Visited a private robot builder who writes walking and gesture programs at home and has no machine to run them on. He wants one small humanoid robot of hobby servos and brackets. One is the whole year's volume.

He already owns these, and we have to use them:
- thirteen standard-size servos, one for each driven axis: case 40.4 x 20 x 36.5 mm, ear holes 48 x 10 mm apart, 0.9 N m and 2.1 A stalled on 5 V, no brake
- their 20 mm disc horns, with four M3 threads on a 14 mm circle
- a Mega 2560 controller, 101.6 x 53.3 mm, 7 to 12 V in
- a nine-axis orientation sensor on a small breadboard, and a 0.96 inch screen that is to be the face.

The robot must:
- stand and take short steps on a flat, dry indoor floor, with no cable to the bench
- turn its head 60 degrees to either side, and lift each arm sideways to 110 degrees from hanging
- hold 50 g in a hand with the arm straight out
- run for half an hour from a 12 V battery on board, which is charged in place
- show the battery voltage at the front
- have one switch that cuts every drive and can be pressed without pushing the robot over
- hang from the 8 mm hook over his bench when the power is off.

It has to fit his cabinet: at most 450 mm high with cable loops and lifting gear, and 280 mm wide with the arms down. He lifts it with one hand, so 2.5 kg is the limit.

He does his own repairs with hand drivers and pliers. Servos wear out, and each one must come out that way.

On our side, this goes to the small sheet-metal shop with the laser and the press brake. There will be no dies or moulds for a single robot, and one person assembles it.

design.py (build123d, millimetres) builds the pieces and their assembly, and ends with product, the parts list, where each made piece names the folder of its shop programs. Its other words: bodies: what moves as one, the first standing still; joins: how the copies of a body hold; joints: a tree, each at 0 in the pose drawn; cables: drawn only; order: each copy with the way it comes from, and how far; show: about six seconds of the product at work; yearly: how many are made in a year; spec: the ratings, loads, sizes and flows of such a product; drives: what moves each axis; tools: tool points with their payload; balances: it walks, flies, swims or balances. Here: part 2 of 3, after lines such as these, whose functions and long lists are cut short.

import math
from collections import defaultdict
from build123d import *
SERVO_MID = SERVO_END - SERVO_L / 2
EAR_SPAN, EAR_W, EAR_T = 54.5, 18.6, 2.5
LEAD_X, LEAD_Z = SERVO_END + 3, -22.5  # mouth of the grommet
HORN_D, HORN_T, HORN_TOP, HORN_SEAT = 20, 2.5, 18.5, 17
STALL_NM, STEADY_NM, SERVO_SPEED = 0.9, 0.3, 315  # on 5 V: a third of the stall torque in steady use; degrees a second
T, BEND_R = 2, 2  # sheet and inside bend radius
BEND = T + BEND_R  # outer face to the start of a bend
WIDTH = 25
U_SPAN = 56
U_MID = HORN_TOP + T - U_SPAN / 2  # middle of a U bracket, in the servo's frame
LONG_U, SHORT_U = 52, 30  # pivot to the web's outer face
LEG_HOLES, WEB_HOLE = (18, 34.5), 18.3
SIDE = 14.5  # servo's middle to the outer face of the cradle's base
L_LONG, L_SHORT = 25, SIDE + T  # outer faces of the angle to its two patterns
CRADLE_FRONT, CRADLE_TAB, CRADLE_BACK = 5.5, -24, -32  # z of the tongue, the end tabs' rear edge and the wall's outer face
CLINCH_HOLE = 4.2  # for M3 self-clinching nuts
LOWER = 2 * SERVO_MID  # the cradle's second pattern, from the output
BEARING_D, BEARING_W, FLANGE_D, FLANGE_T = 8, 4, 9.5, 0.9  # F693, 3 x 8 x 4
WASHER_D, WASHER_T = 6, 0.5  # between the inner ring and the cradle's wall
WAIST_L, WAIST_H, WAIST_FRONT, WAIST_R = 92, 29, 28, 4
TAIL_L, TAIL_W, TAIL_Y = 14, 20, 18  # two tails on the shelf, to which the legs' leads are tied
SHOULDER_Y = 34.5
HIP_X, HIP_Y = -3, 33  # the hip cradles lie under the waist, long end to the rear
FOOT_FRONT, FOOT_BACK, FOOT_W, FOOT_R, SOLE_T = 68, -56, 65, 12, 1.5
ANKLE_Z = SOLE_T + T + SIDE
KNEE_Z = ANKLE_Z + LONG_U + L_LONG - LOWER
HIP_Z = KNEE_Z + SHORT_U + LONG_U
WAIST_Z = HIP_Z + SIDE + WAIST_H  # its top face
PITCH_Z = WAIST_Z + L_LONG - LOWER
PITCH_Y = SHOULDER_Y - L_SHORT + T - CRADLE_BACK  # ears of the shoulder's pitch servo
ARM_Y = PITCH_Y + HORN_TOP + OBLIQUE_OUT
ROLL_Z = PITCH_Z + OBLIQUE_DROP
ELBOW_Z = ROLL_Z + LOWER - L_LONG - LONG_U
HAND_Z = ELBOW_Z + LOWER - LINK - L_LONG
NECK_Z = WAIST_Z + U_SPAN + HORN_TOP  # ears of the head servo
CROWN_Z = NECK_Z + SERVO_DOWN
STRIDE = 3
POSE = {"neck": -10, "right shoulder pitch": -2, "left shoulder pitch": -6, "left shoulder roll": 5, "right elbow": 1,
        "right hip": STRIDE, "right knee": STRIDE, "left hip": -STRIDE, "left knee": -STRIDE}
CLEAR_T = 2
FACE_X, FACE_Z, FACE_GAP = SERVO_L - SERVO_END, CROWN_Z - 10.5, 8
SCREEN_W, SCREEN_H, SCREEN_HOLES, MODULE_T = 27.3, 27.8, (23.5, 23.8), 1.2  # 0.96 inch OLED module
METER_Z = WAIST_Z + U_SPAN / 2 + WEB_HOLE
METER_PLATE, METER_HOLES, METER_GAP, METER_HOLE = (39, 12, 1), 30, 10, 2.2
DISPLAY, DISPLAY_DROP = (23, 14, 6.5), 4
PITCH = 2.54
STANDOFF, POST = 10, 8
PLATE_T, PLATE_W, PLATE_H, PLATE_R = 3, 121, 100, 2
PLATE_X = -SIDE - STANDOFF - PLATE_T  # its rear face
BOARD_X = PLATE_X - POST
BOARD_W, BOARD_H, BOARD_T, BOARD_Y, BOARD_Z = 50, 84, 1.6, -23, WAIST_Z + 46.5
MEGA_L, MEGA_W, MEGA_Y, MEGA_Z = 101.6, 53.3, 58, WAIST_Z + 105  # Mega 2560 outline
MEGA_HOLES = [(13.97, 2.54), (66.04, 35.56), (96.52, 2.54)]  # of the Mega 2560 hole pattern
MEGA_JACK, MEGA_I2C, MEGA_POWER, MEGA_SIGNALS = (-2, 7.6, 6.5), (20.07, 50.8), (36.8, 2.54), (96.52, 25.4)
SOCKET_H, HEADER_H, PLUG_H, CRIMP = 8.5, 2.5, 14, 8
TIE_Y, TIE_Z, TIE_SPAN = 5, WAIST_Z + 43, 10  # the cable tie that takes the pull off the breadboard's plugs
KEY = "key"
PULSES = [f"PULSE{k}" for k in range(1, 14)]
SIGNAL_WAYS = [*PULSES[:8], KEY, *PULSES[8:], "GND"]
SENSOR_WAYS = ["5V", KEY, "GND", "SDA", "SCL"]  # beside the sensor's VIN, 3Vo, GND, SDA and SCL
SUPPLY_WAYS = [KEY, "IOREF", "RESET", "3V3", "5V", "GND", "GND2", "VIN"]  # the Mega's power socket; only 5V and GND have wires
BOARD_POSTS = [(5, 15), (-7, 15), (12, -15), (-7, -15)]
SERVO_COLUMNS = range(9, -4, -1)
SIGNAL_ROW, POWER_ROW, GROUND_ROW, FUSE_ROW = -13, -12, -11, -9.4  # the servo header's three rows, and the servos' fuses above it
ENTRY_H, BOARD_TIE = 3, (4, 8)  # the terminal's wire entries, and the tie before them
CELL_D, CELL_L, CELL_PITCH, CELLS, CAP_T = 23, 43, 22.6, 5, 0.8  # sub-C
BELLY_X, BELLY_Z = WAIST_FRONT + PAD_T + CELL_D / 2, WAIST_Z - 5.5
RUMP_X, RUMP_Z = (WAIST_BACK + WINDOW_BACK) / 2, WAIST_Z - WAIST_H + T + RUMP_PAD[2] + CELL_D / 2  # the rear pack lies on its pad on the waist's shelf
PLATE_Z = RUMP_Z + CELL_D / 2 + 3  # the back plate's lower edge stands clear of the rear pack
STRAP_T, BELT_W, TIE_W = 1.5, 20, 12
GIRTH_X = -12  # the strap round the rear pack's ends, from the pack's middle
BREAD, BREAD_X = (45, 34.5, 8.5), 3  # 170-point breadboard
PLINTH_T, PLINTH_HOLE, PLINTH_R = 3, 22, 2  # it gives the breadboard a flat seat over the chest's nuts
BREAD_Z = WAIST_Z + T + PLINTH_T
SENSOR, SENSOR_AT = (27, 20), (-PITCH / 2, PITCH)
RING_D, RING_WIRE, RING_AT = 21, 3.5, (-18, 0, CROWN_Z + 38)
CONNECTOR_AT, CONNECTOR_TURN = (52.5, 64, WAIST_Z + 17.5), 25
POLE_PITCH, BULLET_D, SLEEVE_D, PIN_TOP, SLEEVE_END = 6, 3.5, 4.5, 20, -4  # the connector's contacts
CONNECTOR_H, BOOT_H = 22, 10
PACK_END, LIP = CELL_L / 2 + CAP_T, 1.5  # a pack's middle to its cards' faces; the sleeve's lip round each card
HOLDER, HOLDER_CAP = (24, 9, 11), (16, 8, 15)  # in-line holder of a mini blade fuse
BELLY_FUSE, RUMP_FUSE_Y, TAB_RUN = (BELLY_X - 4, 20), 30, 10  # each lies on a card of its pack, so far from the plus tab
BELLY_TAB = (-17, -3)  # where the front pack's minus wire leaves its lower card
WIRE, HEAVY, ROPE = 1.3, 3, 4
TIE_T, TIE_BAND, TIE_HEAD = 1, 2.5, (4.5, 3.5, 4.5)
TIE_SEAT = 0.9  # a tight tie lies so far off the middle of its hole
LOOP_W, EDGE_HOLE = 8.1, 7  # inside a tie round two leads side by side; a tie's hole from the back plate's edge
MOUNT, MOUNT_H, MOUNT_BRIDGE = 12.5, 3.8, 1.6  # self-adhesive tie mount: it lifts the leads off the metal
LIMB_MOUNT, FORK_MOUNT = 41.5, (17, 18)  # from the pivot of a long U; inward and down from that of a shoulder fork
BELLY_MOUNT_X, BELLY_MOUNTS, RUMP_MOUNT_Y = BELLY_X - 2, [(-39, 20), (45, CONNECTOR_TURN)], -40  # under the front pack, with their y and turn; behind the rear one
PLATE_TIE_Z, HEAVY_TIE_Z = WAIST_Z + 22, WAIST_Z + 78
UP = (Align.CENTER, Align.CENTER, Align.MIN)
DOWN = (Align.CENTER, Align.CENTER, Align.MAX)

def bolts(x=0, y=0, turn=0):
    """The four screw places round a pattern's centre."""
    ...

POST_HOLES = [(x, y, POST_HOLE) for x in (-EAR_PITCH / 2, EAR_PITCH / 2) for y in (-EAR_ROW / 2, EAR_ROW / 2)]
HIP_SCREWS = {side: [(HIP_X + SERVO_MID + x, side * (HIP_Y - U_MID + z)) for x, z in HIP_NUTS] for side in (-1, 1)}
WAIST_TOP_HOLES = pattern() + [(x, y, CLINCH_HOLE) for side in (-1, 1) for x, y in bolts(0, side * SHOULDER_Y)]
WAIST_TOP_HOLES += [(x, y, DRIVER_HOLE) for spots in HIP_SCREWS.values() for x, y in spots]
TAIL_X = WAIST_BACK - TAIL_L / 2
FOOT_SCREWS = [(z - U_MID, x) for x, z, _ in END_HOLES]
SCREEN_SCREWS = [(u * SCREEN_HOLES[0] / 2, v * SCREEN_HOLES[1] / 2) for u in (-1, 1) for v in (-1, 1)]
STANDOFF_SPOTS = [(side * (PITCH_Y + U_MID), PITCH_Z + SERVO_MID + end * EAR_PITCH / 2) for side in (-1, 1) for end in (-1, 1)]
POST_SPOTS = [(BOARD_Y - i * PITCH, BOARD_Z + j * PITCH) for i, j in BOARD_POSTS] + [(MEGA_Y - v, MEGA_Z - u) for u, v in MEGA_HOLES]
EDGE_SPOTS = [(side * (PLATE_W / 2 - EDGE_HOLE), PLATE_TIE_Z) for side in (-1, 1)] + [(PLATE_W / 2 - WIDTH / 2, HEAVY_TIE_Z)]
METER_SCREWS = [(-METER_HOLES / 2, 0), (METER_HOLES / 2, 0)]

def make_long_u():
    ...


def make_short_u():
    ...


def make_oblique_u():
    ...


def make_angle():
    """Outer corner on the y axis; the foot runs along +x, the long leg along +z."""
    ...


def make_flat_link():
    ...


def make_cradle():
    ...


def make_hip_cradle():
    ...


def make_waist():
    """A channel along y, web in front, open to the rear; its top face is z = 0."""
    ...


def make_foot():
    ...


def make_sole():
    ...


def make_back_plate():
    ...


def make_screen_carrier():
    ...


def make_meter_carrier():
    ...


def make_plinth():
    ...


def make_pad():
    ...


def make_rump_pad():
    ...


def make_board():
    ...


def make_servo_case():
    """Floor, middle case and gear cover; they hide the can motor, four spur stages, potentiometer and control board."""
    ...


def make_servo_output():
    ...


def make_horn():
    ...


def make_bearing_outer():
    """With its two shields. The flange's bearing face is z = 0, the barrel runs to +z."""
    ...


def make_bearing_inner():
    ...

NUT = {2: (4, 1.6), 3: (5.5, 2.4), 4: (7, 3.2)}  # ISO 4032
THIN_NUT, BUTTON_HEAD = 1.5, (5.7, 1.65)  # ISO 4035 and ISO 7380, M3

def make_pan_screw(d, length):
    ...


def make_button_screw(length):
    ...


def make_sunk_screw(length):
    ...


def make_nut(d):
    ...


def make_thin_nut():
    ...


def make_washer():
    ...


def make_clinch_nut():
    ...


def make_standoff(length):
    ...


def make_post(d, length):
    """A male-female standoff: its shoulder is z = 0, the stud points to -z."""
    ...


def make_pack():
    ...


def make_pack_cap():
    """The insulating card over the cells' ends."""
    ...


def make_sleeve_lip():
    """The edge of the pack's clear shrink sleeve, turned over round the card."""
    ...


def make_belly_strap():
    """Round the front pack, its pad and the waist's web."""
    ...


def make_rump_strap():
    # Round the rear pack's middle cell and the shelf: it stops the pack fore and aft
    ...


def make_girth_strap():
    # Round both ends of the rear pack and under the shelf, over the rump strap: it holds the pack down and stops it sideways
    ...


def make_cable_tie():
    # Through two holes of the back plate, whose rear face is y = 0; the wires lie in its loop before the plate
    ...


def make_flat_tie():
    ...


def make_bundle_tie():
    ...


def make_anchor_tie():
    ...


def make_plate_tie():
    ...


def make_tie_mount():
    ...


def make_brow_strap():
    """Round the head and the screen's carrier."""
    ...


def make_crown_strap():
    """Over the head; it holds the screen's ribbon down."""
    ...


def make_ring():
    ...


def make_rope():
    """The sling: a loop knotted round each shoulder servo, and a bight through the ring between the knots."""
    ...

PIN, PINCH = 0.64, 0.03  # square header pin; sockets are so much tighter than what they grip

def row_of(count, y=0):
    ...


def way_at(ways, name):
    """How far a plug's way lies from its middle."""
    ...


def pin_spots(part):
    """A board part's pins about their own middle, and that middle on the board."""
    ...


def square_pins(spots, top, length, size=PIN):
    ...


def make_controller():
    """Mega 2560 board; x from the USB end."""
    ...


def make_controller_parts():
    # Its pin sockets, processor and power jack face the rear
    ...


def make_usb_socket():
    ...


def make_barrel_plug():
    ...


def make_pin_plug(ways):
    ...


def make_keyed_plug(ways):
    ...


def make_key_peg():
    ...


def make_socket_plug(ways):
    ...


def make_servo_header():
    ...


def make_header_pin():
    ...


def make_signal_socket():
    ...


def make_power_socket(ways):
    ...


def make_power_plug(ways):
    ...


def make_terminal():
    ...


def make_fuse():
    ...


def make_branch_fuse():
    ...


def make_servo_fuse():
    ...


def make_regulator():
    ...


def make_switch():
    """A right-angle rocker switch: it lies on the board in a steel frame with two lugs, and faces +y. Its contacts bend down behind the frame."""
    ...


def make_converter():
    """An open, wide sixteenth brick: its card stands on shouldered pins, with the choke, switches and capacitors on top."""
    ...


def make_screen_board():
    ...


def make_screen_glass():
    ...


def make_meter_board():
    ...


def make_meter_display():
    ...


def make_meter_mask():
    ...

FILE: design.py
def make_sensor():
    """BNO055 breakout; its six-pin row runs VIN, 3Vo, GND, SDA, SCL, RST toward +x."""
    spots = row_of(6, -3.5 * PITCH) + row_of(4, 3.5 * PITCH)
    with BuildPart() as sensor:
        with BuildSketch(Plane.XY.offset(HEADER_H)):
            RectangleRounded(*SENSOR, 2.5)
            with GridLocations(SENSOR[0] - 5, SENSOR[1] - 5, 2, 2):
                Circle(1.25, mode=Mode.SUBTRACT)
        extrude(amount=BOARD_T)
        with Locations(*spots):
            Box(PITCH, PITCH, HEADER_H, align=UP)
        add(square_pins(spots, HEADER_H + BOARD_T + 1.2, 11))
        with Locations((0, 0, HEADER_H + BOARD_T)):
            Box(5.2, 3.8, 1.1, align=UP)
            with Locations((-7, 2), (7, -2), (7, 2), (0, -4.5)):
                Box(3, 1.6, 1, align=UP)
            with Locations((5, 5), (-5, 5), (5, -5), (-5, -5), (10.5, 0), (-7, -2)):
                Box(1.2, 2, 0.8, align=UP)
    return sensor.part


def make_connector_socket():
    """The robot's half of the battery connector, with its slotted cable boot; its mouth is z = 0."""
    with BuildPart() as socket:
        for z, length, width in ((CONNECTOR_H, 18, 10), (CONNECTOR_H + BOOT_H, 14, 7)):
            with BuildSketch(Plane.XY.offset(z)):
                RectangleRounded(length, width, 1.5)
        loft()
        with BuildSketch():
            RectangleRounded(18, 10, 1.5)
        extrude(amount=CONNECTOR_H)
        fillet(socket.edges().group_by(Axis.Z)[-1], 0.6)
        with Locations((0, 5, 9.5), (0, -5, 9.5)):
            Box(11, 0.8, 15, mode=Mode.SUBTRACT)  # label panels
        with Locations(*[(x, y, 13.5 + k) for x in (-7.5, 7.5) for y in (-5, 5) for k in range(4)]):
            Box(3, 0.6, 0.5, mode=Mode.SUBTRACT)  # grip ribs
        for k in range(3):  # slots that let the boot bend
            with BuildSketch(Plane.XY.offset(CONNECTOR_H + 0.8 + 2.6 * k)):
                Rectangle(20, 12)
                Rectangle(12, 5.6, mode=Mode.SUBTRACT)
                Rectangle(*((2, 12), (20, 2))[k % 2], mode=Mode.SUBTRACT)
            extrude(amount=1, mode=Mode.SUBTRACT)
        Box(13.5 - PINCH, 7 - PINCH, 10, align=UP, mode=Mode.SUBTRACT)
        with GridLocations(POLE_PITCH, 0, 2, 1):
            Hole((BULLET_D - PINCH) / 2)
        with Locations((0, 0, PIN_TOP)):
            Box(10, 4, 2 * BOOT_H, align=UP, mode=Mode.SUBTRACT)  # the leads' way
    return socket.part


def make_connector_plug():
    with BuildPart() as plug:
        Box(13.5, 7, 10, align=UP)
        Box(14.5, 7.6, 10, align=DOWN)
        with Locations((0, 0, -0.5)):
            Box(3, 8.6, 9.5, align=DOWN)  # key ribs
        with GridLocations(POLE_PITCH, 0, 2, 1):
            Cylinder(2.7, 13, align=DOWN)  # sleeves over the solder joints
            Hole((SLEEVE_D - PINCH) / 2)
    return plug.part


def make_connector_pin():
    with BuildPart() as pin:
        with Locations((0, 0, PIN_TOP)):
            Cylinder(BULLET_D / 2, PIN_TOP - 2, align=DOWN)
        chamfer(pin.edges().sort_by(Axis.Z)[0], 0.6)
    return pin.part


def make_connector_sleeve():
    with BuildPart() as sleeve:
        with Locations((0, 0, 9)):
            Cylinder(SLEEVE_D / 2, 9 - SLEEVE_END, align=DOWN)
            Hole((BULLET_D - PINCH) / 2, 8)
    return sleeve.part


# ================================================================ Assembly
SIDES = {"right": -1, "left": 1}
SHORT = "Screw M3x6"  # in the arms it ends at its nut's face: four turns, which yield at 1.9 kN and carry 0.9 kN
X, Y, Z = Vector(1, 0, 0), Vector(0, 1, 0), Vector(0, 0, 1)
joints, joins, drives, cables, order, tools, servos = [], [], [], [], [], [], {}
places, bodies, posed = defaultdict(list), defaultdict(list), {"trunk": Pos(0, 0, (LONG_U + SHORT_U) * (math.cos(math.radians(STRIDE)) - 1))}


def frame(origin, x_dir, z_dir):
    return Location(Plane(origin, x_dir=x_dir, z_dir=z_dir))


def point(place, at=(0, 0, 0)):
    return (place * Pos(at)).position


def heading(place, way):
    return point(place, way) - point(place)


def listed(vector):
    return [round(v, 4) for v in vector]


def hinge(name, on, moves, at, axis, low, high, **more):
    angle = POSE.get(name, 0)
    posed[moves] = posed[on] * Pos(at) * Location((0, 0, 0), axis, angle) * Pos(-Vector(at))
    joints.append({"name": name, "type": "hinge", "on": on, "moves": moves, "at": listed(point(posed[on], at)),
                   "axis": listed(heading(posed[on], axis)), "range": [low - angle, high - angle], **more})


def copy(piece, body, place):
    places[piece].append(posed[body] * place)
    bodies[body].append(f"{piece}-{len(places[piece])}")
    return bodies[body][-1]


def step(steps, names, body=None, *moves):
    """One step of the order; moves lead from the copies' place outward."""
    path = [heading(posed[body], move) for move in moves]
    way = {"path": [listed(move) for move in path]} if len(path) > 1 else {"from": listed(path[0].normalized()), "travel": round(path[0].length, 1)} if path else {}
    steps.append({"put": names, **way})


def put(steps, piece, body, spots, *moves):
    names = [copy(piece, body, place) for place in (spots if isinstance(spots, list) else [spots])]
    step(steps, names, body, *moves)
    return names[0] if len(names) == 1 else names


def group(steps, name, parts, body, *moves):
    steps.append({"group": name, "steps": parts})
    step(steps, ["@" + name], body, *moves)


def screws(steps, body, face, spots, piece="Screw M3x8", *aside):
    """Screws whose heads bear on the plane z = 0 of face."""
    return put(steps, piece, body, [face * Pos(spot) for spot in spots], heading(face, 12 * Z), *aside)


def nuts(steps, body, face, spots, *aside, thin=False):
    """Nuts behind the two sheets under face."""
    piece, high = ("Thin nut M3", THIN_NUT) if thin else ("Nut M3", NUT[3][1])
    return put(steps, piece, body, [face * Pos(*spot, -2 * T - high) for spot in spots], heading(face, -4.5 * Z), *aside)


def bolt(steps, body, face, screw="Screw M3x8", thin=False):
    """Two brackets, pattern on pattern."""
    screws(steps, body, face, bolts(), screw)
    nuts(steps, body, face, bolts(), thin=thin)


class Servo:
    """A servo at one axis: its output along out, its lead end toward lead, its cradle's base toward base."""

    def __init__(self, joint, case_body, output_body, at, out, lead, base):
        self.joint, self.body, self.turning, self.out, self.base = joint, case_body, output_body, out, base
        self.place = frame(at, lead, out)
        self.cradle = frame(point(self.place, SERVO_MID * X), out.cross(base), out)
        servos[joint] = self

    def base_face(self, along):
        """The inner face of the cradle's base, at one of its two front patterns."""
        return frame(point(self.place, (along, 0, U_MID)) + self.base * (SIDE - T), self.out, -self.base)

    def fork(self, toward):
        """The place of a U bracket that straddles the servo with its web toward that side."""
        return frame(point(self.place, U_MID * Z), toward, self.out)

    def fit(self, steps, fork, *moves):
        """The servo alone; its output stands in line with the bracket that it will turn."""
        self.horn = frame(point(self.place), heading(fork, X), self.out)
        pair = [copy("Servo case", self.body, self.place), copy("Servo output", self.turning, self.horn)]
        step(steps, pair, self.body, *moves)
        self.case = pair[0]
        drives.append({"joint": self.joint, "by": pair, "rated": STEADY_NM, "peak": STALL_NM, "speed": SERVO_SPEED, "brake": False})
        return pair[0]

    def seat(self, steps, *moves, piece="Cradle"):
        """The cradle of a servo that a U bracket straddles, with the idler's nut pressed into its wall."""
        parts = []
        cradle = put(parts, piece, self.body, self.cradle)
        joins.append([put(parts, "Clinch nut", self.body, self.place * Pos(0, 0, CRADLE_BACK + T), self.out * 8), cradle, "press"])
        group(steps, f"{self.joint} cradle", parts, self.body, *moves) if moves else steps.extend(parts)
        return cradle

    def mount(self, steps, fork):
        """Into the cradle from its open side, four M4 screws through the ears, then the horn."""
        self.fit(steps, fork, -self.base * 40)
        for end in (-1, 1):
            spots = [self.cradle * Pos(x, y, -T - NUT[4][1]) * Rot(0, 0, 30) for x, y, _ in POST_HOLES if x * end > 0]
            put(steps, "Nut M4", self.body, spots, -self.base * 30)
        screws(steps, self.body, self.cradle * Pos(0, 0, EAR_T), [hole[:2] for hole in POST_HOLES], "Screw M4x8")
        put(steps, "Horn", self.turning, self.horn, self.out * 10)

    def screw_horn(self, steps):
        screws(steps, self.turning, self.horn * Pos(0, 0, HORN_TOP + T), bolts(), "Screw M3x5")
        screws(steps, self.turning, self.horn * Pos(0, 0, HORN_SEAT), [(0, 0)], "Horn screw")

    def close(self, steps):
        """The U bracket is in place: screw it to the horn, and pin its other leg to the cradle's wall through the bearing."""
        self.screw_horn(steps)
        washer = self.place * Pos(0, 0, CRADLE_BACK - WASHER_T)
        bearing = washer * Pos(0, 0, FLANGE_T - BEARING_W)
        idler = []  # screw, bearing and captive washer go in as one, from outside
        put(idler, "Screw M3x8", self.body, washer * Pos(0, 0, -BEARING_W) * Rot(180, 0, 0))
        step(idler, [copy("Bearing outer ring", self.turning, bearing), copy("Bearing inner ring", self.body, bearing)], self.body, self.out * 10)
        put(idler, "Washer", self.body, washer, self.out * 6)
        group(steps, f"{self.joint} idler", idler, self.body, -self.out * 12)


def hung_link(steps, servo, fork, heads_out=False):
    """Upper arm and shin: a long U, an angle on its web, and on the angle the cradle with its servo."""
    body, below = servo.body, point(servo.place, (LOWER - L_LONG, 0, U_MID))
    put(steps, "Long U", body, frame(below - LONG_U * Z, Z, X))
    put(steps, "Angle", body, frame(below + servo.base * L_SHORT, -servo.base, Z), 20 * Z)
    bolt(steps, body, frame(below + T * Z, X, Z))
    servo.seat(steps, -servo.base * 30)
    face = servo.base_face(LOWER)
    if heads_out:  # the tips pass thin nuts, which lie under the servo
        face *= Pos(0, 0, -2 * T) * Rot(180, 0, 0)
    bolt(steps, body, face, SHORT, thin=heads_out)
    servo.mount(steps, fork)


def build_leg(name, side):
    thigh, shin, foot = (f"{name} {link}" for link in ("thigh", "shin", "foot"))
    y, out = side * HIP_Y, side * Y
    hinge(f"{name} hip", "trunk", thigh, (HIP_X, y, HIP_Z), -Y, -60, 60)
    hinge(f"{name} knee", thigh, shin, (HIP_X, y, KNEE_Z), Y, -60, 60)
    hinge(f"{name} ankle", shin, foot, (HIP_X, y, ANKLE_Z), X, -30, 30)
    hip = Servo(f"{name} hip", "trunk", thigh, (HIP_X, y - side * U_MID, HIP_Z), out, X, Z)
    knee = Servo(f"{name} knee", shin, thigh, (HIP_X, y - side * U_MID, KNEE_Z), out, Z, X)
    ankle = Servo(f"{name} ankle", foot, shin, (HIP_X - U_MID, y, ANKLE_Z), X, -out, -Z)
    steps, shin_steps, thigh_steps, hip_steps = [], [], [], []

    ground = Pos(HIP_X, y - side * SERVO_MID, SOLE_T)
    plate = put(steps, "Foot", foot, ground)
    ankle.seat(steps, 30 * Z)
    underside = ground * Rot(180, 0, 0)
    screws(steps, foot, underside, FOOT_SCREWS, "Sunk screw")
    nuts(steps, foot, underside, FOOT_SCREWS)
    joins.append([put(steps, "Sole", foot, ground * Pos(0, 0, -SOLE_T), -10 * Z), plate, "glue"])
    ankle.mount(steps, ankle.fork(Z))

    hung_link(shin_steps, knee, knee.fork(Z), heads_out=True)
    group(steps, shin, shin_steps, shin, 40 * Z)
    ankle.close(steps)

    put(thigh_steps, "Short U", thigh, knee.fork(Z))
    put(thigh_steps, "Long U", thigh, hip.fork(-Z), 20 * Z)
    bolt(thigh_steps, thigh, Pos(HIP_X, y, KNEE_Z + SHORT_U + T), SHORT, thin=True)  # the tips pass their thin nuts, 2.2 mm clear of the shin's cradle
    group(steps, thigh, thigh_steps, thigh, 45 * Z)
    knee.close(steps)

    cradle = hip.seat(hip_steps, piece="Hip cradle")
    clinched = put(hip_steps, "Clinch nut", "trunk", [frame((u, v, HIP_Z + SIDE - T), X, -Z) for u, v in HIP_SCREWS[side]], -8 * Z)
    joins.extend([nut, cradle, "press"] for nut in clinched)
    hip.mount(hip_steps, hip.fork(-Z))
    group(steps, f"{name} hip", hip_steps, thigh, 40 * Z)
    hip.close(steps)

    group(order, f"{name} leg", steps, "trunk", -30 * Z)
    for spot in sorted(HIP_SCREWS[side], key=lambda spot: abs(spot[1])):  # fed in at the waist's end, driven straight down through its top flange
        put(order, "Button screw M3x6", "trunk", Pos(*spot, WAIST_Z - WAIST_H + T), 12 * Z, out * 35)


def build_shoulder(name, side):
    """The pitch servo in the trunk, and the oblique fork on its horn."""
    fork, out = f"{name} shoulder", side * Y
    hinge(f"{name} shoulder pitch", "trunk", fork, (0, side * PITCH_Y, PITCH_Z), -Y, -80, 80)
    pitch = Servo(f"{name} shoulder pitch", "trunk", fork, (0, side * PITCH_Y, PITCH_Z), out, Z, -X)
    steps = []
    put(order, "Angle", "trunk", frame((0, side * (SHOULDER_Y - L_SHORT), WAIST_Z), out, Z), 60 * Z)
    screws(order, "trunk", Pos(0, side * SHOULDER_Y, WAIST_Z + T), bolts(), SHORT)
    put(steps, "Cradle", "trunk", pitch.cradle)
    spots = [frame((-SIDE, y, z), Y, X) for y, z in STANDOFF_SPOTS if y * side > 0]
    put(steps, "Brass standoff", "trunk", [spot * Pos(0, 0, -STANDOFF) for spot in spots], -10 * X)
    put(steps, "Screw M3x6", "trunk", [spot * Pos(0, 0, T) for spot in spots], 12 * X)
    group(order, f"{name} shoulder cradle", steps, "trunk", out * 50)
    bolt(order, "trunk", pitch.place * Pos(LOWER, 0, CRADLE_BACK + T), SHORT)
    pitch.mount(order, pitch.place)
    put(order, "Oblique U", fork, frame((0, side * ARM_Y, ROLL_Z), -out, side * X), out * 20)
    pitch.screw_horn(order)


def build_arm(name, side):
    fork, upper, fore = (f"{name} {link}" for link in ("shoulder", "upper arm", "forearm"))
    y, out = side * ARM_Y, side * Y
    hinge(f"{name} shoulder roll", fork, upper, (0, y, ROLL_Z), side * X, 0, 130)
    hinge(f"{name} elbow", upper, fore, (0, y, ELBOW_Z), side * X, -80, 80, after={f"{name} shoulder roll": 50})  # the hand clears the thigh with the arm raised
    roll = Servo(f"{name} shoulder roll", upper, fork, (-U_MID, y, ROLL_Z), X, Z, out)
    elbow = Servo(f"{name} elbow", fore, upper, (-U_MID, y, ELBOW_Z), X, Z, out)
    steps, fore_steps = [], []

    hung_link(steps, roll, frame((0, 0, 0), (out + Z).normalized(), X))

    elbow.seat(fore_steps)
    put(fore_steps, "Flat link", fore, frame((0, y + side * SIDE, ELBOW_Z + LOWER), -Z, out), out * 10)
    bolt(fore_steps, fore, elbow.base_face(LOWER), SHORT)
    hand = frame((0, y + side * (SIDE + 2 * T), HAND_Z), -out, Z)
    put(fore_steps, "Angle", fore, hand, out * 40)
    bolt(fore_steps, fore, frame(point(hand, L_LONG * Z), X, out))
    elbow.mount(fore_steps, elbow.fork(Z))
    group(steps, fore, fore_steps, upper, -40 * Z)
    elbow.close(steps)

    group(order, f"{name} arm", steps, upper, out * 50)
    roll.close(order)
    tools.append({"on": [n for n in bodies[fore] if n.startswith("Angle")][0], "at": listed(point(posed[fore] * hand, L_SHORT * X)), "payload_kg": 0.05})


def wind(piece, body, place, *round_these):
    name = copy(piece, body, place)
    order.append({"put": [name], "in_place": "wound"})
    joins.extend([name, other, "tie"] for other in round_these)  # the straps close by hook and loop
    return name


def unit(steps, body, parts, *moves):
    """The parts of one bought unit go in together."""
    names = [copy(piece, body, place) for piece, place in parts]
    step(steps, names, body, *moves)
    return names


def pack(place, fuse):
    """A pack, with the holder of its own fuse bonded to one of its cards: the steps that make it up, and its cells."""
    steps, faces = [], [place * Pos(0, 0, z) for z in (CELL_L / 2, -PACK_END)]
    cells, *ends = unit(steps, "trunk", [("Pack", place)] + [(piece, face) for piece in ("Pack cap", "Sleeve lip") for face in faces])
    joins.extend([end, cells, "glue"] for end in ends)  # the pack's clear shrink sleeve holds its cards
    joins.append([put(steps, "Fuse", "trunk", fuse, heading(fuse, 20 * Z)), ends[1], "glue"])
    return steps, cells, ends[1]


def tie(piece, body, origin, along, up, *round_these):
    """A tie whose head lies under origin; the leads will pass through it along that way."""
    return wind(piece, body, frame(origin, up.cross(along), along), *round_these)


def tie_mount(steps, body, place, on):
    """A mount stuck to a face; the leads will run along its x."""
    name = put(steps, "Tie mount", body, place, heading(place, 10 * Z))
    joins.append([name, on, "glue"])
    return name


def tie_down(piece, body, place, mount, bundle):
    tie(piece, body, point(place, (MOUNT_H + bundle) * Z), heading(place, X), heading(place, -Z), mount)


def stand_off(piece, height, body, hole, toward, up, on, join):
    """Two linked ties: one through a hole and round the sheet's edge, the other round leads that pass that edge square to the sheet.
    Gives the place where the leads lie, with x along them."""
    edge = hole + toward * WIDTH / 2
    anchor = tie("Anchor tie", body, hole + toward * (WIDTH / 2 + TIE_SEAT + TIE_T) / 2, toward.cross(up), up, on)
    middle = edge + up * T
    joins.append([tie(piece, body, middle + toward * (TIE_T + height), up, -toward), anchor, join])
    return frame(middle + toward * (TIE_T + height), up, -toward)


def limb_bracket(body, piece):
    return next(name for name in bodies[body] if name.startswith(piece))


def plug_in(steps, piece, body, place, *mates):
    name = put(steps, piece, body, place, heading(place, 15 * Z))
    joins.extend([name, mate, "press"] for mate in mates)  # sprung contacts grip it, and a hand pulls it out


def plug_keyed(steps, piece, ways, place, socket):
    """The peg into the socket's key way, then the plug."""
    plug_in(steps, "Key peg", "trunk", place * Pos(way_at(ways, KEY), 0), socket)
    plug_in(steps, piece, "trunk", place, socket)


# Waist, with the shoulders' nuts pressed into its top flange
waist = put(order, "Waist", "trunk", Pos(0, 0, WAIST_Z))
clinched = put(order, "Clinch nut", "trunk", [frame((x, y, WAIST_Z - T), X, -Z) for x, y, d in WAIST_TOP_HOLES if d == CLINCH_HOLE], -8 * Z, -30 * X)
joins += [[nut, waist, "press"] for nut in clinched]

# Chest and head: the servo stands on its own horn. The lower leg's holes are still empty, and pass a 2 mm hex driver to the horn's screws.
hinge("neck", "trunk", "head", (0, 0, NECK_Z), Z, -70, 70)
neck = Servo("neck", "head", "trunk", (0, 0, NECK_Z), -Z, -X, Y)
steps, neck_horn = [], frame((0, 0, NECK_Z), X, -Z)
chest = put(steps, "Short U", "trunk", Pos(0, 0, WAIST_Z + U_SPAN / 2))
put(steps, "Horn", "trunk", neck_horn, 10 * Z)
screws(steps, "trunk", neck_horn * Pos(0, 0, HORN_TOP + T), bolts(), "Button screw M3x5")
head = neck.fit(steps, neck_horn, 15 * Z)
screws(steps, "trunk", neck_horn * Pos(0, 0, HORN_SEAT), [(0, 0)], "Horn screw")
group(order, "chest", steps, "trunk", 20 * Z)
bolt(order, "trunk", frame((0, 0, WAIST_Z - T), X, -Z), SHORT, thin=True)  # from below, through the waist's window

# Voltmeter
meter = frame((SHORT_U, 0, METER_Z), Y, X)
meter_board = meter * Pos(0, 0, CLEAR_T + METER_GAP)
steps = []
put(steps, "Meter carrier", "trunk", meter)
put(steps, "Meter post", "trunk", [meter_board * Pos(spot) * Rot(180, 0, 0) for spot in METER_SCREWS], 10 * X)
screws(steps, "trunk", meter * Rot(180, 0, 0), METER_SCREWS, "Nylon screw M2x6")
group(order, "meter carrier", steps, "trunk", 15 * X)
screws(order, "trunk", meter * Pos(0, 0, CLEAR_T), [(0, 0)])
nuts(order, "trunk", meter * Pos(0, 0, CLEAR_T), [(0, 0)], -30 * Y)
display = meter_board * Pos(0, -DISPLAY_DROP, MODULE_T)
voltmeter = unit(order, "trunk", [("Meter board", meter_board), ("Meter display", display), ("Meter mask", display * Pos(0, 0, DISPLAY[2]))], 20 * X)
joins += [[voltmeter[1], voltmeter[0], "solder"], [voltmeter[2], voltmeter[1], "glue"]]
put(order, "Nylon nut M2", "trunk", [meter_board * Pos(*spot, MODULE_T) for spot in METER_SCREWS], 15 * X)

# Legs, shoulders, and the orientation sensor in the chest
for name, side in SIDES.items():
    build_leg(name, side)
for name, side in SIDES.items():
    build_shoulder(name, side)
steps, bread = [], Pos(BREAD_X, 0, BREAD_Z)
plinth = put(order, "Plinth", "trunk", Pos(0, 0, WAIST_Z + T), PLINTH_T * Z, -60 * X)
breadboard = put(steps, "Breadboard", "trunk", bread)
sensor = bread * Pos(*SENSOR_AT, BREAD[2])
plug_in(steps, "Orientation sensor", "trunk", sensor, breadboard)
sensor_plugs = [sensor * Pos(-PITCH / 2, -row * PITCH) for row in (4.5, 5.5)]  # the controller's and the screen's, on the strips of the sensor's first five pins
for place in sensor_plugs:
    plug_keyed(steps, "Sensor plug", SENSOR_WAYS, place, breadboard)
group(order, "sensor", steps, "trunk", Z, -60 * X)
joins += [[plinth, chest, "glue"], [breadboard, plinth, "glue"]]

# Face
face = frame((FACE_X, 0, FACE_Z), Y, X)
screen = face * Pos(0, 0, CLEAR_T + FACE_GAP)
carrier = put(order, "Screen carrier", "head", face, 15 * X)
wind("Brow strap", "head", Pos(0, 0, FACE_Z - 1), head, carrier)
put(order, "Screen post", "head", [face * Pos(*spot, CLEAR_T) for spot in SCREEN_SCREWS], 15 * X)
screen_board = unit(order, "head", [("Screen board", screen), ("Screen glass", screen * Pos(0, 0, MODULE_T))], 20 * X)[0]
screws(order, "head", screen * Pos(0, 0, MODULE_T), SCREEN_SCREWS, "Nylon screw M2x6")
screen_plug = screen * Pos(0, SCREEN_HOLES[1] / 2 + 0.3) * Rot(180, 0, 0)
plug_in(order, "Screen plug", "head", screen_plug, screen_board)
wind("Crown strap", "head", frame((17, 0, CROWN_Z), Y, X), head)

# Backpack. Nylon screws hold the acrylic: they cannot clamp it hard enough to craze it.
steps = []
back_plate = put(steps, "Back plate", "trunk", frame((PLATE_X, 0, PLATE_Z), Y, X))
put(steps, "Board post", "trunk", [frame((PLATE_X, y, z), Y, -X) for y, z in POST_SPOTS], -10 * X)
put(steps, "Nylon nut M3", "trunk", [frame((PLATE_X + PLATE_T, y, z), Y, X) for y, z in POST_SPOTS], 10 * X)
group(order, "back plate", steps, "trunk", -50 * X)
screws(order, "trunk", frame((PLATE_X, 0, 0), -Y, -X), [(-y, z) for y, z in STANDOFF_SPOTS], "Nylon screw M3x8")
wind("Cable tie", "trunk", frame((PLATE_X, TIE_Y, TIE_Z), -Y, Z), back_plate)

steps, board = [], frame((BOARD_X, BOARD_Y, BOARD_Z), -Y, -X)
bare_board = put(steps, "Distribution board", "trunk", board)
servo_fuses = put(steps, "Servo fuse", "trunk", [board * Pos(column * PITCH, FUSE_ROW * PITCH, BOARD_T) for column in SERVO_COLUMNS], -20 * X)
joins += [[name, bare_board, "solder"] for name in servo_fuses]
BOARD_PARTS = {"J1": "Battery terminal", "F1": "Branch fuse", "SW1": "Main switch", "PS1": "Converter", "U1": "Regulator", "J2": "Servo header",
               "J3": "Signal socket", "J4": "Controller socket", "J5": "Power socket"}
seat = {part: board * Pos(*pin_spots(part)[1], BOARD_T) for part in BOARD_PARTS}
on_board = {part: put(steps, piece, "trunk", seat[part], -20 * X) for part, piece in BOARD_PARTS.items() if part != "J2"}
header, *header_pins = unit(steps, "trunk", [(BOARD_PARTS["J2"], seat["J2"])] + [("Header pin", seat["J2"] * Pos(spot)) for spot in pin_spots("J2")[0]], -20 * X)
joins += [[name, bare_board, "solder"] for name in [*on_board.values(), *header_pins]] + [[pin, header, "press"] for pin in header_pins]
group(order, "distribution board", steps, "trunk", -30 * X)
board_tie = board * Pos(BOARD_TIE[0] * PITCH, BOARD_TIE[1] * PITCH, BOARD_T)
tie("Bundle tie", "trunk", point(board_tie, HEAVY * Z), -Y, X, bare_board)  # before the terminal
screws(order, "trunk", board * Pos(0, 0, BOARD_T), [(i * PITCH, j * PITCH) for i, j in BOARD_POSTS], "Nylon screw M3x8")

mega = frame((BOARD_X, MEGA_Y, MEGA_Z), -Z, -X)
mega_top = mega * Pos(0, 0, BOARD_T)
mega_board, mega_sockets, usb = unit(order, "trunk", [("Controller", mega), ("Controller parts", mega_top), ("USB socket", mega_top * Pos(1.7, 38.1))], -30 * X)
joins += [[mega_sockets, mega_board, "solder"], [usb, mega_board, "solder"]]
screws(order, "trunk", mega_top, MEGA_HOLES, "Nylon screw M3x8")

# Battery: the two packs, their fuses and the red plug are wired together on the bench. The wires between the packs pass the waist's right end,
# so both slide on together from that side, before the arms.
rump, belly = frame((RUMP_X, 0, RUMP_Z), Y, X), frame((BELLY_X, 0, BELLY_Z), Y, Z)
rump_pad = put(order, "Rump pad", "trunk", frame((RUMP_X, 0, WAIST_Z - WAIST_H + T), Y, Z), Z, -60 * X)
joins.append([rump_pad, waist, "glue"])  # self-adhesive foam
pad = put(order, "Pad", "trunk", frame((WAIST_FRONT, 0, BELLY_Z), Y, X), 40 * X)
rump_fuse = frame((RUMP_X - PACK_END - HOLDER[2] / 2, RUMP_FUSE_Y, RUMP_Z), -Y, -X)  # its cap faces the rear, in the open
belly_fuse = frame((*BELLY_FUSE, BELLY_Z - PACK_END - HOLDER[2] / 2), Y, -Z)  # its cap faces down, in the open
rump_steps, rump_pack, rump_card = pack(rump, rump_fuse)
belly_steps, belly_pack, belly_card = pack(belly, belly_fuse)
rump_mount = frame((RUMP_X - PACK_END, RUMP_MOUNT_Y, RUMP_Z), -Y, -X)
belly_mounts = [frame((BELLY_MOUNT_X, y, BELLY_Z - PACK_END), Y, -Z) * Rot(0, 0, turn) for y, turn in BELLY_MOUNTS]
mounts = [tie_mount(rump_steps, "trunk", rump_mount, rump_card)] + [tie_mount(belly_steps, "trunk", place, belly_card) for place in belly_mounts]
connector = Pos(CONNECTOR_AT) * Rot(0, 0, CONNECTOR_TURN)
poles, plug_steps = [connector * Pos(side * POLE_PITCH / 2, 0) for side in (1, -1)], []
plug, *sleeves = unit(plug_steps, "trunk", [("Connector plug", connector)] + [("Connector sleeve", pole) for pole in poles])
battery = {"rear pack": rump_steps, "front pack": belly_steps, "battery plug": plug_steps}
order += [{"group": name, "steps": steps} for name, steps in battery.items()]
step(order, ["@" + name for name in battery], "trunk", -160 * Y)
wind("Rump strap", "trunk", frame((RUMP_X, 0, RUMP_Z), X, -Y), rump_pack, waist)
wind("Girth strap", "trunk", rump * Pos(0, 0, GIRTH_X), rump_pack, waist)
wind("Belly strap", "trunk", Pos(0, 0, WAIST_Z - WAIST_H + BEND + BELT_W / 2), belly_pack, pad, waist)
for place, mount in zip([rump_mount, *belly_mounts], mounts):
    tie_down("Bundle tie", "trunk", place, mount, HEAVY)

for name, side in SIDES.items():
    build_arm(name, side)

# Plugs
servo_plugs = [board * Pos(column * PITCH, POWER_ROW * PITCH, BOARD_T + HEADER_H) * Rot(0, 0, -90) for column in SERVO_COLUMNS]
signal_plugs = [seat["J3"] * Pos(0, 0, SOCKET_H), mega_top * Pos(*MEGA_SIGNALS, SOCKET_H) * Rot(0, 0, -90)]  # ground lies at the end of the Mega's row
controller_plug, meter_plug = (seat[part] * Pos(0, 0, 2) for part in ("J4", "J5"))
supply_plug = mega_top * Pos(*MEGA_POWER, SOCKET_H)
bus_plug = mega_top * Pos(*MEGA_I2C, SOCKET_H)
barrel = mega_top * Pos(MEGA_JACK) * Rot(0, -90, 0)
for place, socket in zip(signal_plugs, (on_board["J3"], mega_sockets)):
    plug_keyed(order, "Signal plug", SIGNAL_WAYS, place, socket)
for k, place in enumerate(servo_plugs):
    plug_in(order, "Servo plug", "trunk", place, *header_pins[3 * k:3 * k + 3])
plug_in(order, "Controller plug", "trunk", controller_plug, on_board["J4"])
plug_in(order, "Power plug", "trunk", meter_plug, on_board["J5"])
plug_keyed(order, "Supply plug", SUPPLY_WAYS, supply_plug, mega_sockets)

plug_in(order, "Bus plug", "trunk", bus_plug, mega_sockets)
plug_in(order, "Barrel plug", "trunk", barrel, mega_sockets)

# The leads' ties, all on the robot's back: on each link that a lead passes, and on the trunk before the plugs
anchors = {}
for name, side in SIDES.items():
    rear = -U_SPAN / 2
    for link, piece, place in (("upper arm", "Long U", frame((rear, side * ARM_Y, ELBOW_Z + LIMB_MOUNT), Z, -X)),
                               ("shoulder", "Oblique U", frame((rear, side * (ARM_Y - FORK_MOUNT[0]), ROLL_Z - FORK_MOUNT[1]), -side * Y, -X)),
                               ("shin", "Long U", frame((HIP_X + rear, side * HIP_Y, ANKLE_Z + LIMB_MOUNT), Z, -X))):
        body = f"{name} {link}"
        tie_down("Flat tie", body, place, tie_mount(order, body, place, limb_bracket(body, piece)), WIRE)
        anchors[body] = place * Pos(0, 0, MOUNT_H)
    thigh = f"{name} thigh"
    anchors[thigh] = stand_off("Flat tie", MOUNT_BRIDGE + WIRE, thigh, Vector(HIP_X, side * (HIP_Y + WEB_HOLE), KNEE_Z + SHORT_U + T), -X, -Z, limb_bracket(thigh, "Long U"), "tie")
    anchors[f"{name} tail"] = frame((TAIL_X, side * TAIL_Y, WAIST_Z - WAIST_H), -X, -Z)
    tie("Bundle tie", "trunk", Vector(TAIL_X, side * TAIL_Y, WAIST_Z - WAIST_H + T), -X, -Z, waist)
    anchors[f"{name} edge"] = frame((PLATE_X + 1.5 * WIRE, side * PLATE_W / 2, PLATE_TIE_Z), -Z, side * Y)
    tie("Plate tie", "trunk", Vector(PLATE_X, side * (PLATE_W - EDGE_HOLE + TIE_SEAT + 4 * WIRE) / 2, PLATE_TIE_Z), -side * Z, X, back_plate)
anchors["heavy edge"] = stand_off("Bundle tie", MOUNT_BRIDGE + HEAVY, "trunk", Vector(PLATE_X + PLATE_T, *EDGE_SPOTS[2]), Y, -X, back_plate, "linked")

# The red connector is closed last. Both halves hang free on their leads, where two hands grip them.
socket, *pins = unit(order, "trunk", [("Connector socket", connector)] + [("Connector pin", pole) for pole in poles], 12 * Z)
joins += [[plug, socket, "press"]] + [[pin, socket, "press"] for pin in pins] + [[sleeve, plug, "press"] for sleeve in sleeves]  # the contacts carry the grip

ring = put(order, "Ring", "trunk", frame(RING_AT, X, Y), 30 * Z)
rope = copy("Rope", "trunk", Pos())
order.append({"put": [rope], "in_place": "tied"})
joins += [[rope, servos[f"{name} shoulder pitch"].case, "tie"] for name in SIDES] + [[ring, rope, "linked"]]

# ================================================================ Cables
# 12 V rail: two 6 V 4 Ah packs in series, 14.8 V off the charger and spent at 10.5, each with a 15 A fuse at its own plus tab > red battery connector
#   > 2.5 mm2 leads > terminal J1 > 16 A main switch, which cuts every drive. It feeds the converter (9 to 18 V in) and, through the 1.1 A resettable
#   fuse F1, the voltmeter (J5, 0.02 A) and the regulator U1. The packs give 5.3 A with all servos at work, and 13.9 A, when spent, with all stalled.
#   They are charged together at the red plug.
# 5 V servo rail: converter, 30 A > one resettable fuse a servo (F2 to F14: holds 0.9 A, trips below 2.1) > header J2 > one three-wire lead (3 A) to each
#   of the 13 servos, and nothing else. They run on 0.2 to 0.9 A and stall at 2.1 A: 27.3 A with all thirteen stalled.
# 8 V logic rail: U1 (0.2 A; 1.4 W at most) > J4 > the controller's jack. Its plug has three ways, and does not enter the 12 V socket.
#   The controller's own 5 V > breadboard > orientation sensor and screen (0.05 A): a dip of the servo rail does not reach them.
# Each servo holds its own driver and potentiometer, and has no brake. Its pulse comes from the controller's double header
#   through the 14-wire ribbon and J3. Sensor and screen share the controller's I2C pair, which meets them on the breadboard.
SERVO_COLOURS = ("#5a2c22", "#d8282e", "#f0782a")
SCREEN_COLOURS = ("#e2d84a", "#1e9a62", "#1f4fb0", "#6a3a9a")
PAIR = ("#d8282e", "#151515")


def lead(colours, d, start, way, end, roll=(0, 1), sunk=(0, 0)):
    """Wires side by side. start, end and each tie of the way: (body, point, heading, across, pitch or each wire's place); the way's plain points lie
    on the body last named. roll: degrees that the ribbon twists, and at which point. sunk: how far they run on into the housing at each end, to its contacts."""
    stations, body = [start], start[0]
    for item in [*way, end]:
        if isinstance(item, str):
            body = item
        else:
            stations.append(item if isinstance(item[0], str) else (body, item, None, None, d))
            body = stations[-1][0]
    spots = [point(posed[body], at) for body, at, *_ in stations]
    chords = [b - a for a, b in zip(spots, spots[1:])]
    runs = [(a * (b.length / a.length) + b * (a.length / b.length)).normalized() if run is None else heading(posed[body], run)
            for (body, _, run, *_), a, b in zip(stations, [None, *chords], [*chords, None])]
    across, last_tie = [heading(posed[start[0]], start[3])], 0
    for k, (before, run) in enumerate(zip(runs, runs[1:]), 1):
        carried = (across[-1] - (before + run) * (across[-1].dot(run) / (1 + before.dot(run)))).normalized()
        across.append(carried.rotate(Axis((0, 0, 0), run), roll[0] * (k == roll[1])))
        if stations[k][3] is not None:  # the ribbon twists over the last stretch before a tie or plug
            twist = across[k].get_signed_angle(heading(posed[stations[k][0]], stations[k][3]), run)
            if abs(twist) > 90 and stations[k] is not end:  # either face may lie down in a tie
                twist -= math.copysign(180, twist)
            if abs(twist) > 90 and start[4] == d:  # a flat lead starts whichever way round spares it a half turn
                across, twist = [-a for a in across], twist - math.copysign(180, twist)
            first, last_tie = max(k - 4, last_tie), k
            for n in range(first + 1, k + 1):
                across[n] = across[n].rotate(Axis((0, 0, 0), runs[n]), twist * (n - first) / (k - first))
    for n, colour in enumerate(colours):
        shift = n - (len(colours) - 1) / 2
        aside = [pitch[n] if isinstance(pitch, list) else shift * pitch for *_, pitch in stations]
        through = [[body, listed(spot + a * by), listed(run)] for (body, *_), spot, run, a, by in zip(stations, spots, runs, across, aside)]
        if sunk[0]:
            through.insert(0, [start[0], listed(Vector(through[0][1]) - runs[0] * sunk[0]), through[0][2]])
        if sunk[1]:
            through.append([end[0], listed(Vector(through[-1][1]) + runs[-1] * sunk[1]), through[-1][2]])
        cables.append({"d": d, "finish": f"{colour} plastic", "through": through})


def leaves(place, at, across=X, pitch=PITCH, body="trunk", way=Z):
    return body, point(place, at), heading(place, way), heading(place, across), pitch


def enters(place, at, across=X, pitch=PITCH, way=-Z):
    return leaves(place, at, across, pitch, way=way)


def tied(anchor, aside=0, layer=0, d=WIRE):
    """A lead's place in a tie: so many lead widths aside, and so many layers up."""
    return leaves(anchors[anchor], (0, aside * 3 * WIRE, (layer + 0.5) * d), Y, d, anchor if anchor in bodies else "trunk", X)


def wired(ways, *names):
    return [way_at(ways, name) for name in names]


def along(at, way):
    return "trunk", at, way, None, WIRE


def over(level, *way, side=1):
    """A way's points, with their heights from that level and y toward that side."""
    return [item if isinstance(item, str) else (item[0], side * item[1], level + item[2]) for item in way]


def servo_lead(joint, plug, way, roll=(0, 1)):
    """From the servo's grommet to its plug."""
    servo = servos[joint]
    start = leaves(servo.place, (LEAD_X, 0, LEAD_Z), Y, WIRE, servo.body, X)
    lead(SERVO_COLOURS, WIRE, start, way, enters(plug, PLUG_H * Z), roll=roll, sunk=(0, CRIMP))


def arm_lead(joint, name, layer, way, roll=(0, 1)):
    """On through the tie at the back plate's edge and round the boards; the leads of a side lie one round the other."""
    edge, plug = tied(f"{name} edge", 0, layer), servo_plugs[layer if name == "right" else -layer]
    start, end = edge[1], point(plug, PLUG_H * Z)
    turn = [along(start - 9 * (X + Z), -X), along((end.X, start.Y, end.Z), -X), along((end.X - 8 - 2 * layer, (start.Y + end.Y) / 2, end.Z), -SIDES[name] * Y)]
    servo_lead(joint, plug, [*way, edge, *turn], roll)


def leg_lead(joint, way):
    """On from the waist's tail, up behind the rear pack."""
    number, riser = RISERS[joint]
    servo_lead(joint, servo_plugs[number], [*way, *over(WAIST_Z, *riser)])


# Servo leads. The plugs, from the right: head and right arm, the legs, left arm.
ARCHES = {"right": [(-14, 101, 20), (-51, 86, 18), (-49, 95, 9), (-50, 102, -5), (-49, 100, -20)],  # the first point moves with the arm, the others with the fork
          "left": [(-16, 100, 19), (-44, 77, 13), (-53, 95, 8), (-49, 101, -14)]}
RISERS = {"right ankle": (4, [(-74, -22, -31), (-84, -31, -7), (-80, -34, 8), (-65, -35, 15)]),
          "right hip": (5, [(-80, -19, -29), (-84, -25, -9), (-78, -31, 11), (-69, -32, 14)]),
          "right knee": (6, [(-83, -18, -30), (-87, -21, -9), (-81, -27, 10), (-68, -30, 14)]),
          "left knee": (7, [(-79, 5, -29), (-84, -9, -12), (-84, -23, 9), (-66, -27, 15)]),
          "left hip": (8, [(-91, 7, -26), (-92, -1, -9), (-85, -13, 10), (-70, -23, 13)]),
          "left ankle": (9, [(-83, 18, -30), (-86, 0, -10), (-83, -19, 11), (-67, -23, 19)])}
arm_lead("neck", "right", 0, over(PITCH_Z, (-19, 2, 50), "trunk", (-14, 29, 34), (-14, 45, 29), (-24, 64, 27), (-32, 72, 25), (-26, 64, -8), side=-1), roll=(45, 2))
for name, side in SIDES.items():
    fork, upper, thigh, shin = (f"{name} {link}" for link in ("shoulder", "upper arm", "thigh", "shin"))
    grommet, *arch = ARCHES[name]
    arm_lead(f"{name} shoulder pitch", name, 1, over(PITCH_Z, (-4, 38, 22), (-10, 48, 24), (-19, 63, 22), (-17, 66, -2), side=side), roll=(45 * side, 1))
    arm_lead(f"{name} shoulder roll", name, 2, [
        *over(ROLL_Z, grommet, fork, *arch, side=side), tied(fork, side / 2),
        *over(PITCH_Z, (-33, 76, 5), "trunk", (-44, 63, 16), (-56, 57, 2), (-30, 64, -14), side=side)])
    arm_lead(f"{name} elbow", name, 3, [
        *over(ELBOW_Z, (-15, 99, 19), upper, (-27, 80, 47), (-41, 74, 38), (-38, 91, 28), side=side), tied(upper),
        *over(ROLL_Z, (-37, 97, -42), (-56, 92, -14), fork, (-34, 102, -11), side=side), tied(fork, -side / 2),
        *over(PITCH_Z, (-33, 76, 1), "trunk", (-58, 69, 11), (-63, 60, 1), (-30, 66, -14), side=side)])
    leg_lead(f"{name} hip", [*over(HIP_Z, (22, 16, -10), (9, 13, -25), (-31, 15, -15), (-51, 17, 3), side=side), tied(f"{name} tail")])
    leg_lead(f"{name} knee", [
        *over(KNEE_Z, (-5, 22, 21), thigh, (-27, 40, 21), (-33, 40, 27), (-30, 43, 44), side=side), tied(thigh, -side / 2),
        *over(HIP_Z, (-41, 57, -84), (-40, 50, -86), "trunk", (-53, 16, -3), side=side), tied(f"{name} tail", -side / 2, 1)])
    leg_lead(f"{name} ankle", [
        *over(ANKLE_Z, (-21, 10, 1), shin, (-42, 16, 19), side=side), tied(shin),
        *over(KNEE_Z, (-32, 30, -30), thigh, (-33, 17, 18), (-24, 14, 46), (-10, 38, 42), side=side), tied(thigh, side / 2),
        *over(HIP_Z, (-41, 56, -79), (-36, 46, -83), "trunk", (-54, 21, -1), side=side), tied(f"{name} tail", side / 2, 1)])

# Signals, screen, I2C pair and the sensor's 5 V
signals, TIE_X = wired(SIGNAL_WAYS, *PULSES, "GND"), PLATE_X + PLATE_T
between = (point(signal_plugs[0], PLUG_H * Z) + point(signal_plugs[1], PLUG_H * Z)) / 2
lead((SCREEN_COLOURS + SERVO_COLOURS) * 2, WIRE, leaves(signal_plugs[0], PLUG_H * Z, pitch=signals), [along(between - 17 * X, Y)], enters(signal_plugs[1], PLUG_H * Z, pitch=signals))
lead(SCREEN_COLOURS, WIRE, leaves(screen_plug, PLUG_H * Z, body="head"),
     [(15, 0, CROWN_Z + 1), (11, 0, CROWN_Z + 1.2), (6.5, 0, CROWN_Z + 8), (13, 0, CROWN_Z + 22), (8, 0, CROWN_Z + 33), "trunk", (-5, -1, CROWN_Z + 25), (-22, 4, CROWN_Z - 5), (-21, 2, ROLL_Z + 2),
      (TIE_X + 2.4, TIE_Y, TIE_Z + 8), (TIE_X + 2.4, TIE_Y, TIE_Z), (-19, -17, TIE_Z - 9), (-22, -19, TIE_Z + 2), (-1, -15, TIE_Z + 3)],
     enters(sensor_plugs[1], PLUG_H * Z, pitch=wired(SENSOR_WAYS, "5V", "GND", "SCL", "SDA")), sunk=(CRIMP, 0))
lead(("#e8e8ea", "#6e6e74"), WIRE, leaves(bus_plug, PLUG_H * Z),
     [(-73, 5, CROWN_Z - 6), (-75, 2, CROWN_Z + 9), (-62, -5, CROWN_Z + 13), (-26, -25, CROWN_Z + 7), (-22, -19, CROWN_Z - 19), (-21, -8, ROLL_Z - 3),
      (TIE_X + 1, TIE_Y - 2, TIE_Z + 8), (TIE_X + 1, TIE_Y - 1.5, TIE_Z), (-19, -4, TIE_Z - 20), (-13, -13, TIE_Z - 7), (-7, -11, TIE_Z - 4)],
     enters(sensor_plugs[0], PLUG_H * Z, pitch=wired(SENSOR_WAYS, "SCL", "SDA")))
lead(("#d8282e", "#6e6e74"), WIRE, leaves(supply_plug, PLUG_H * Z, pitch=wired(SUPPLY_WAYS, "5V", "GND")),
     [(-68, 50, CROWN_Z - 29), (-65, 25, CROWN_Z - 15), (-52, 10, CROWN_Z - 7), (-46, 8, CROWN_Z + 2), (-36, 8, CROWN_Z + 8), (-25, 8, CROWN_Z + 5), (-21, 8, CROWN_Z - 8),
      (TIE_X + 1.5, TIE_Y + 2, TIE_Z + 8), (TIE_X + 1, TIE_Y + 1.5, TIE_Z), (-16, 15, TIE_Z - 9), (-4, 5, TIE_Z - 6), (-3, -2, TIE_Z - 7)],
     enters(sensor_plugs[0], PLUG_H * Z, pitch=wired(SENSOR_WAYS, "5V", "GND")))

# Voltmeter and controller
lead(PAIR, WIRE, leaves(meter_board, (-METER_HOLES / 2 - 1, -3.25, MODULE_T / 2), X, WIRE, way=-Y),
     [*over(METER_Z, (37, -19, -14), (26, -20, -23), (15, -20, -19), (13, -16, -6), (4, -14, 1), (-12, -10, 2), (-19, 5, 2), (-22, 20, 2), (-20, 54, 4), (-23, 62, -9)), tied("left edge"),
      *over(METER_Z, (-38, 60, -33), (-45, 59, -30), (-51, 40, -19), (-54, 19, -10))], enters(meter_plug, 7.5 * Z))
lead(PAIR[:1], 3.2, leaves(barrel, 32 * Z),  # two cores in one sheath
     over(CROWN_Z, (-38, 57, 51), (-29, 67, 50), (-20, 73, 26), (-18, 71, -9), (-32, 67, -15), (-47, 48, -22), (-60, 20, -45), (-58, -2, -66)), enters(controller_plug, 7.5 * Z))

# The heavy pair from the red socket is tied to the back plate, and to the board before the terminal
HEAVY_BEND = 11
descent = [leaves(board_tie * Pos(0, 0, HEAVY / 2 + HEAVY_BEND) * Rot(0, angle, 0), -HEAVY_BEND * Z, -Y, HEAVY, way=X) for angle in (90, 45, 0)]
lead(PAIR, HEAVY, leaves(connector, (CONNECTOR_H + BOOT_H) * Z, -X, HEAVY + 0.2),
     [*over(ROLL_Z, (36, 60, 2), (19, 60, 3), (-6, 63, 9)), tied("heavy edge", d=HEAVY), *over(ROLL_Z, (-57, 64, 10), (-66, 25, 7), (-68, 5, 5)), *descent],
     enters(seat["J1"], ENTRY_H * Z, -Y, 2 * PITCH, X), sunk=(CONNECTOR_H + BOOT_H - PIN_TOP, 0))

# The battery: red plug > fuse > front pack's plus; its minus > fuse > rear pack's plus; its minus > red plug.
# The wires are tied to the packs and pass well clear of the waist's end; the last tie takes the plug's pull.
RISE = 2 * math.degrees(math.atan(HOLDER[2] / 2 / TAB_RUN))  # at which a plus wire leaves its card
on_rump = leaves(rump_mount, (MOUNT_H + HEAVY / 2) * Z, Y, way=X)
right_tie, left_tie = ([leaves(place, (0, out * HEAVY / 2, MOUNT_H + HEAVY / 2), Y, way=X) for out in (1, -1)] for place in belly_mounts)
into_plug, solder_cup = [enters(pole, -13 * Z, way=Z) for pole in poles], (0, 13 + SLEEVE_END)
for colour, holder in zip(PAIR, (belly_fuse, rump_fuse)):
    tab = holder * Pos(-HOLDER[0] / 2 - TAB_RUN, 0, -HOLDER[2] / 2) * Rot(0, -RISE, 0)
    lead([colour], HEAVY, leaves(tab, (0, 0, 0), Y, way=X), [], enters(holder, -HOLDER[0] / 2 * X, Y, way=X))
lead(PAIR[:1], HEAVY, leaves(belly_fuse, HOLDER[0] / 2 * X, Y, way=X), [left_tie[0], *over(WAIST_Z, (49, 57, -30), (53, 64, -9))], into_plug[0], sunk=solder_cup)
lead(PAIR[1:], HEAVY, leaves(rump_fuse, HOLDER[0] / 2 * X, Y, way=X), [on_rump, *over(WAIST_Z, (-63, -56, -14), (-25, -60, -16), (12, -53, -20), (31, -51, -30)), right_tie[0]],
     enters(belly, (*BELLY_TAB, -PACK_END), Y, way=(X + Z).normalized()))
lead(PAIR[1:], HEAVY, leaves(rump, (-2 * CELL_PITCH, 0, PACK_END), Y),
     [*over(WAIST_Z, (5, -50, -20), (30, -49, -33)), right_tie[1], *over(WAIST_Z, (39, -19, -33), (33, 9, -33), (32, 29, -33)), left_tie[1], *over(WAIST_Z, (45, 58, -30), (49, 63, -4))], into_plug[1], sunk=solder_cup)
if __name__ == "__main__":
    def copies(piece, shape):
        return [place * shape for place in places[piece]]

    assembly = Compound(children=[
        *copies("Waist", make_waist()),  # Waist
        *copies("Cradle", make_cradle()),  # Cradle
        *copies("Hip cradle", make_hip_cradle()),  # Hip cradle
        *copies("Long U", make_long_u()),  # Long U
        *copies("Short U", make_short_u()),  # Short U
        *copies("Oblique U", make_oblique_u()),  # Oblique U
        *copies("Angle", make_angle()),  # Angle
        *copies("Flat link", make_flat_link()),  # Flat link
        *copies("Foot", make_foot()),  # Foot
        *copies("Sole", make_sole()),  # Sole
        *copies("Back plate", make_back_plate()),  # Back plate
        *copies("Screen carrier", make_screen_carrier()),  # Screen carrier
        *copies("Meter carrier", make_meter_carrier()),  # Meter carrier
        *copies("Plinth", make_plinth()),  # Plinth
        *copies("Pad", make_pad()),  # Pad
        *copies("Rump pad", make_rump_pad()),  # Rump pad
        *copies("Distribution board", make_board()),  # Distribution board
        *copies("Servo case", make_servo_case()),  # Servo case
        *copies("Servo output", make_servo_output()),  # Servo output
        *copies("Horn", make_horn()),  # Horn
        *copies("Bearing outer ring", make_bearing_outer()),  # Bearing outer ring
        *copies("Bearing inner ring", make_bearing_inner()),  # Bearing inner ring
        *copies("Horn screw", make_pan_screw(3, 6)),  # Horn screw
        *copies("Screw M3x5", make_pan_screw(3, 5)),  # Screw M3x5
        *copies("Screw M3x6", make_pan_screw(3, 6)),  # Screw M3x6
        *copies("Screw M3x8", make_pan_screw(3, 8)),  # Screw M3x8
        *copies("Button screw M3x5", make_button_screw(5)),  # Button screw M3x5
        *copies("Button screw M3x6", make_button_screw(6)),  # Button screw M3x6
        *copies("Screw M4x8", make_pan_screw(4, 8)),  # Screw M4x8
        *copies("Sunk screw", make_sunk_screw(8)),  # Sunk screw
        *copies("Nut M3", make_nut(3)),  # Nut M3
        *copies("Nut M4", make_nut(4)),  # Nut M4
        *copies("Clinch nut", make_clinch_nut()),  # Clinch nut
        *copies("Thin nut M3", make_thin_nut()),  # Thin nut M3
        *copies("Washer", make_washer()),  # Washer
        *copies("Nylon screw M2x6", make_pan_screw(2, 6)),  # Nylon screw M2x6
        *copies("Nylon screw M3x8", make_pan_screw(3, 8)),  # Nylon screw M3x8
        *copies("Nylon nut M2", make_nut(2)),  # Nylon nut M2
        *copies("Nylon nut M3", make_nut(3)),  # Nylon nut M3
        *copies("Brass standoff", make_standoff(STANDOFF)),  # Brass standoff
        *copies("Board post", make_post(3, POST)),  # Board post
        *copies("Screen post", make_post(2, FACE_GAP)),  # Screen post
        *copies("Meter post", make_post(2, METER_GAP)),  # Meter post
        *copies("Pack", make_pack()),  # Pack
        *copies("Pack cap", make_pack_cap()),  # Pack cap
        *copies("Sleeve lip", make_sleeve_lip()),  # Sleeve lip
        *copies("Belly strap", make_belly_strap()),  # Belly strap
        *copies("Girth strap", make_girth_strap()),  # Girth strap
        *copies("Rump strap", make_rump_strap()),  # Rump strap
        *copies("Cable tie", make_cable_tie()),  # Cable tie
        *copies("Flat tie", make_flat_tie()),  # Flat tie
        *copies("Bundle tie", make_bundle_tie()),  # Bundle tie
        *copies("Anchor tie", make_anchor_tie()),  # Anchor tie
        *copies("Plate tie", make_plate_tie()),  # Plate tie
        *copies("Tie mount", make_tie_mount()),  # Tie mount
        *copies("Brow strap", make_brow_strap()),  # Brow strap
        *copies("Crown strap", make_crown_strap()),  # Crown strap
        *copies("Ring", make_ring()),  # Ring
        *copies("Rope", make_rope()),  # Rope
        *copies("Controller", make_controller()),  # Controller
        *copies("Controller parts", make_controller_parts()),  # Controller parts
        *copies("USB socket", make_usb_socket()),  # USB socket
        *copies("Battery terminal", make_terminal()),  # Battery terminal
        *copies("Fuse", make_fuse()),  # Fuse
        *copies("Branch fuse", make_branch_fuse()),  # Branch fuse
        *copies("Servo fuse", make_servo_fuse()),  # Servo fuse
        *copies("Regulator", make_regulator()),  # Regulator
        *copies("Main switch", make_switch()),  # Main switch
        *copies("Converter", make_converter()),  # Converter
        *copies("Servo header", make_servo_header()),  # Servo header
        *copies("Header pin", make_header_pin()),  # Header pin
        *copies("Signal socket", make_signal_socket()),  # Signal socket
        *copies("Power socket", make_power_socket(2)),  # Power socket
        *copies("Controller socket", make_power_socket(3)),  # Controller socket
        *copies("Servo plug", make_socket_plug(3)),  # Servo plug
        *copies("Screen plug", make_socket_plug(4)),  # Screen plug
        *copies("Signal plug", make_keyed_plug(SIGNAL_WAYS)),  # Signal plug
        *copies("Sensor plug", make_keyed_plug(SENSOR_WAYS)),  # Sensor plug
        *copies("Supply plug", make_keyed_plug(SUPPLY_WAYS)),  # Supply plug
        *copies("Key peg", make_key_peg()),  # Key peg
        *copies("Bus plug", make_pin_plug(2)),  # Bus plug
        *copies("Power plug", make_power_plug(2)),  # Power plug
        *copies("Controller plug", make_power_plug(3)),  # Controller plug
        *copies("Barrel plug", make_barrel_plug()),  # Barrel plug
        *copies("Screen board", make_screen_board()),  # Screen board
        *copies("Screen glass", make_screen_glass()),  # Screen glass
        *copies("Meter board", make_meter_board()),  # Meter board
        *copies("Meter display", make_meter_display()),  # Meter display
        *copies("Meter mask", make_meter_mask()),  # Meter mask
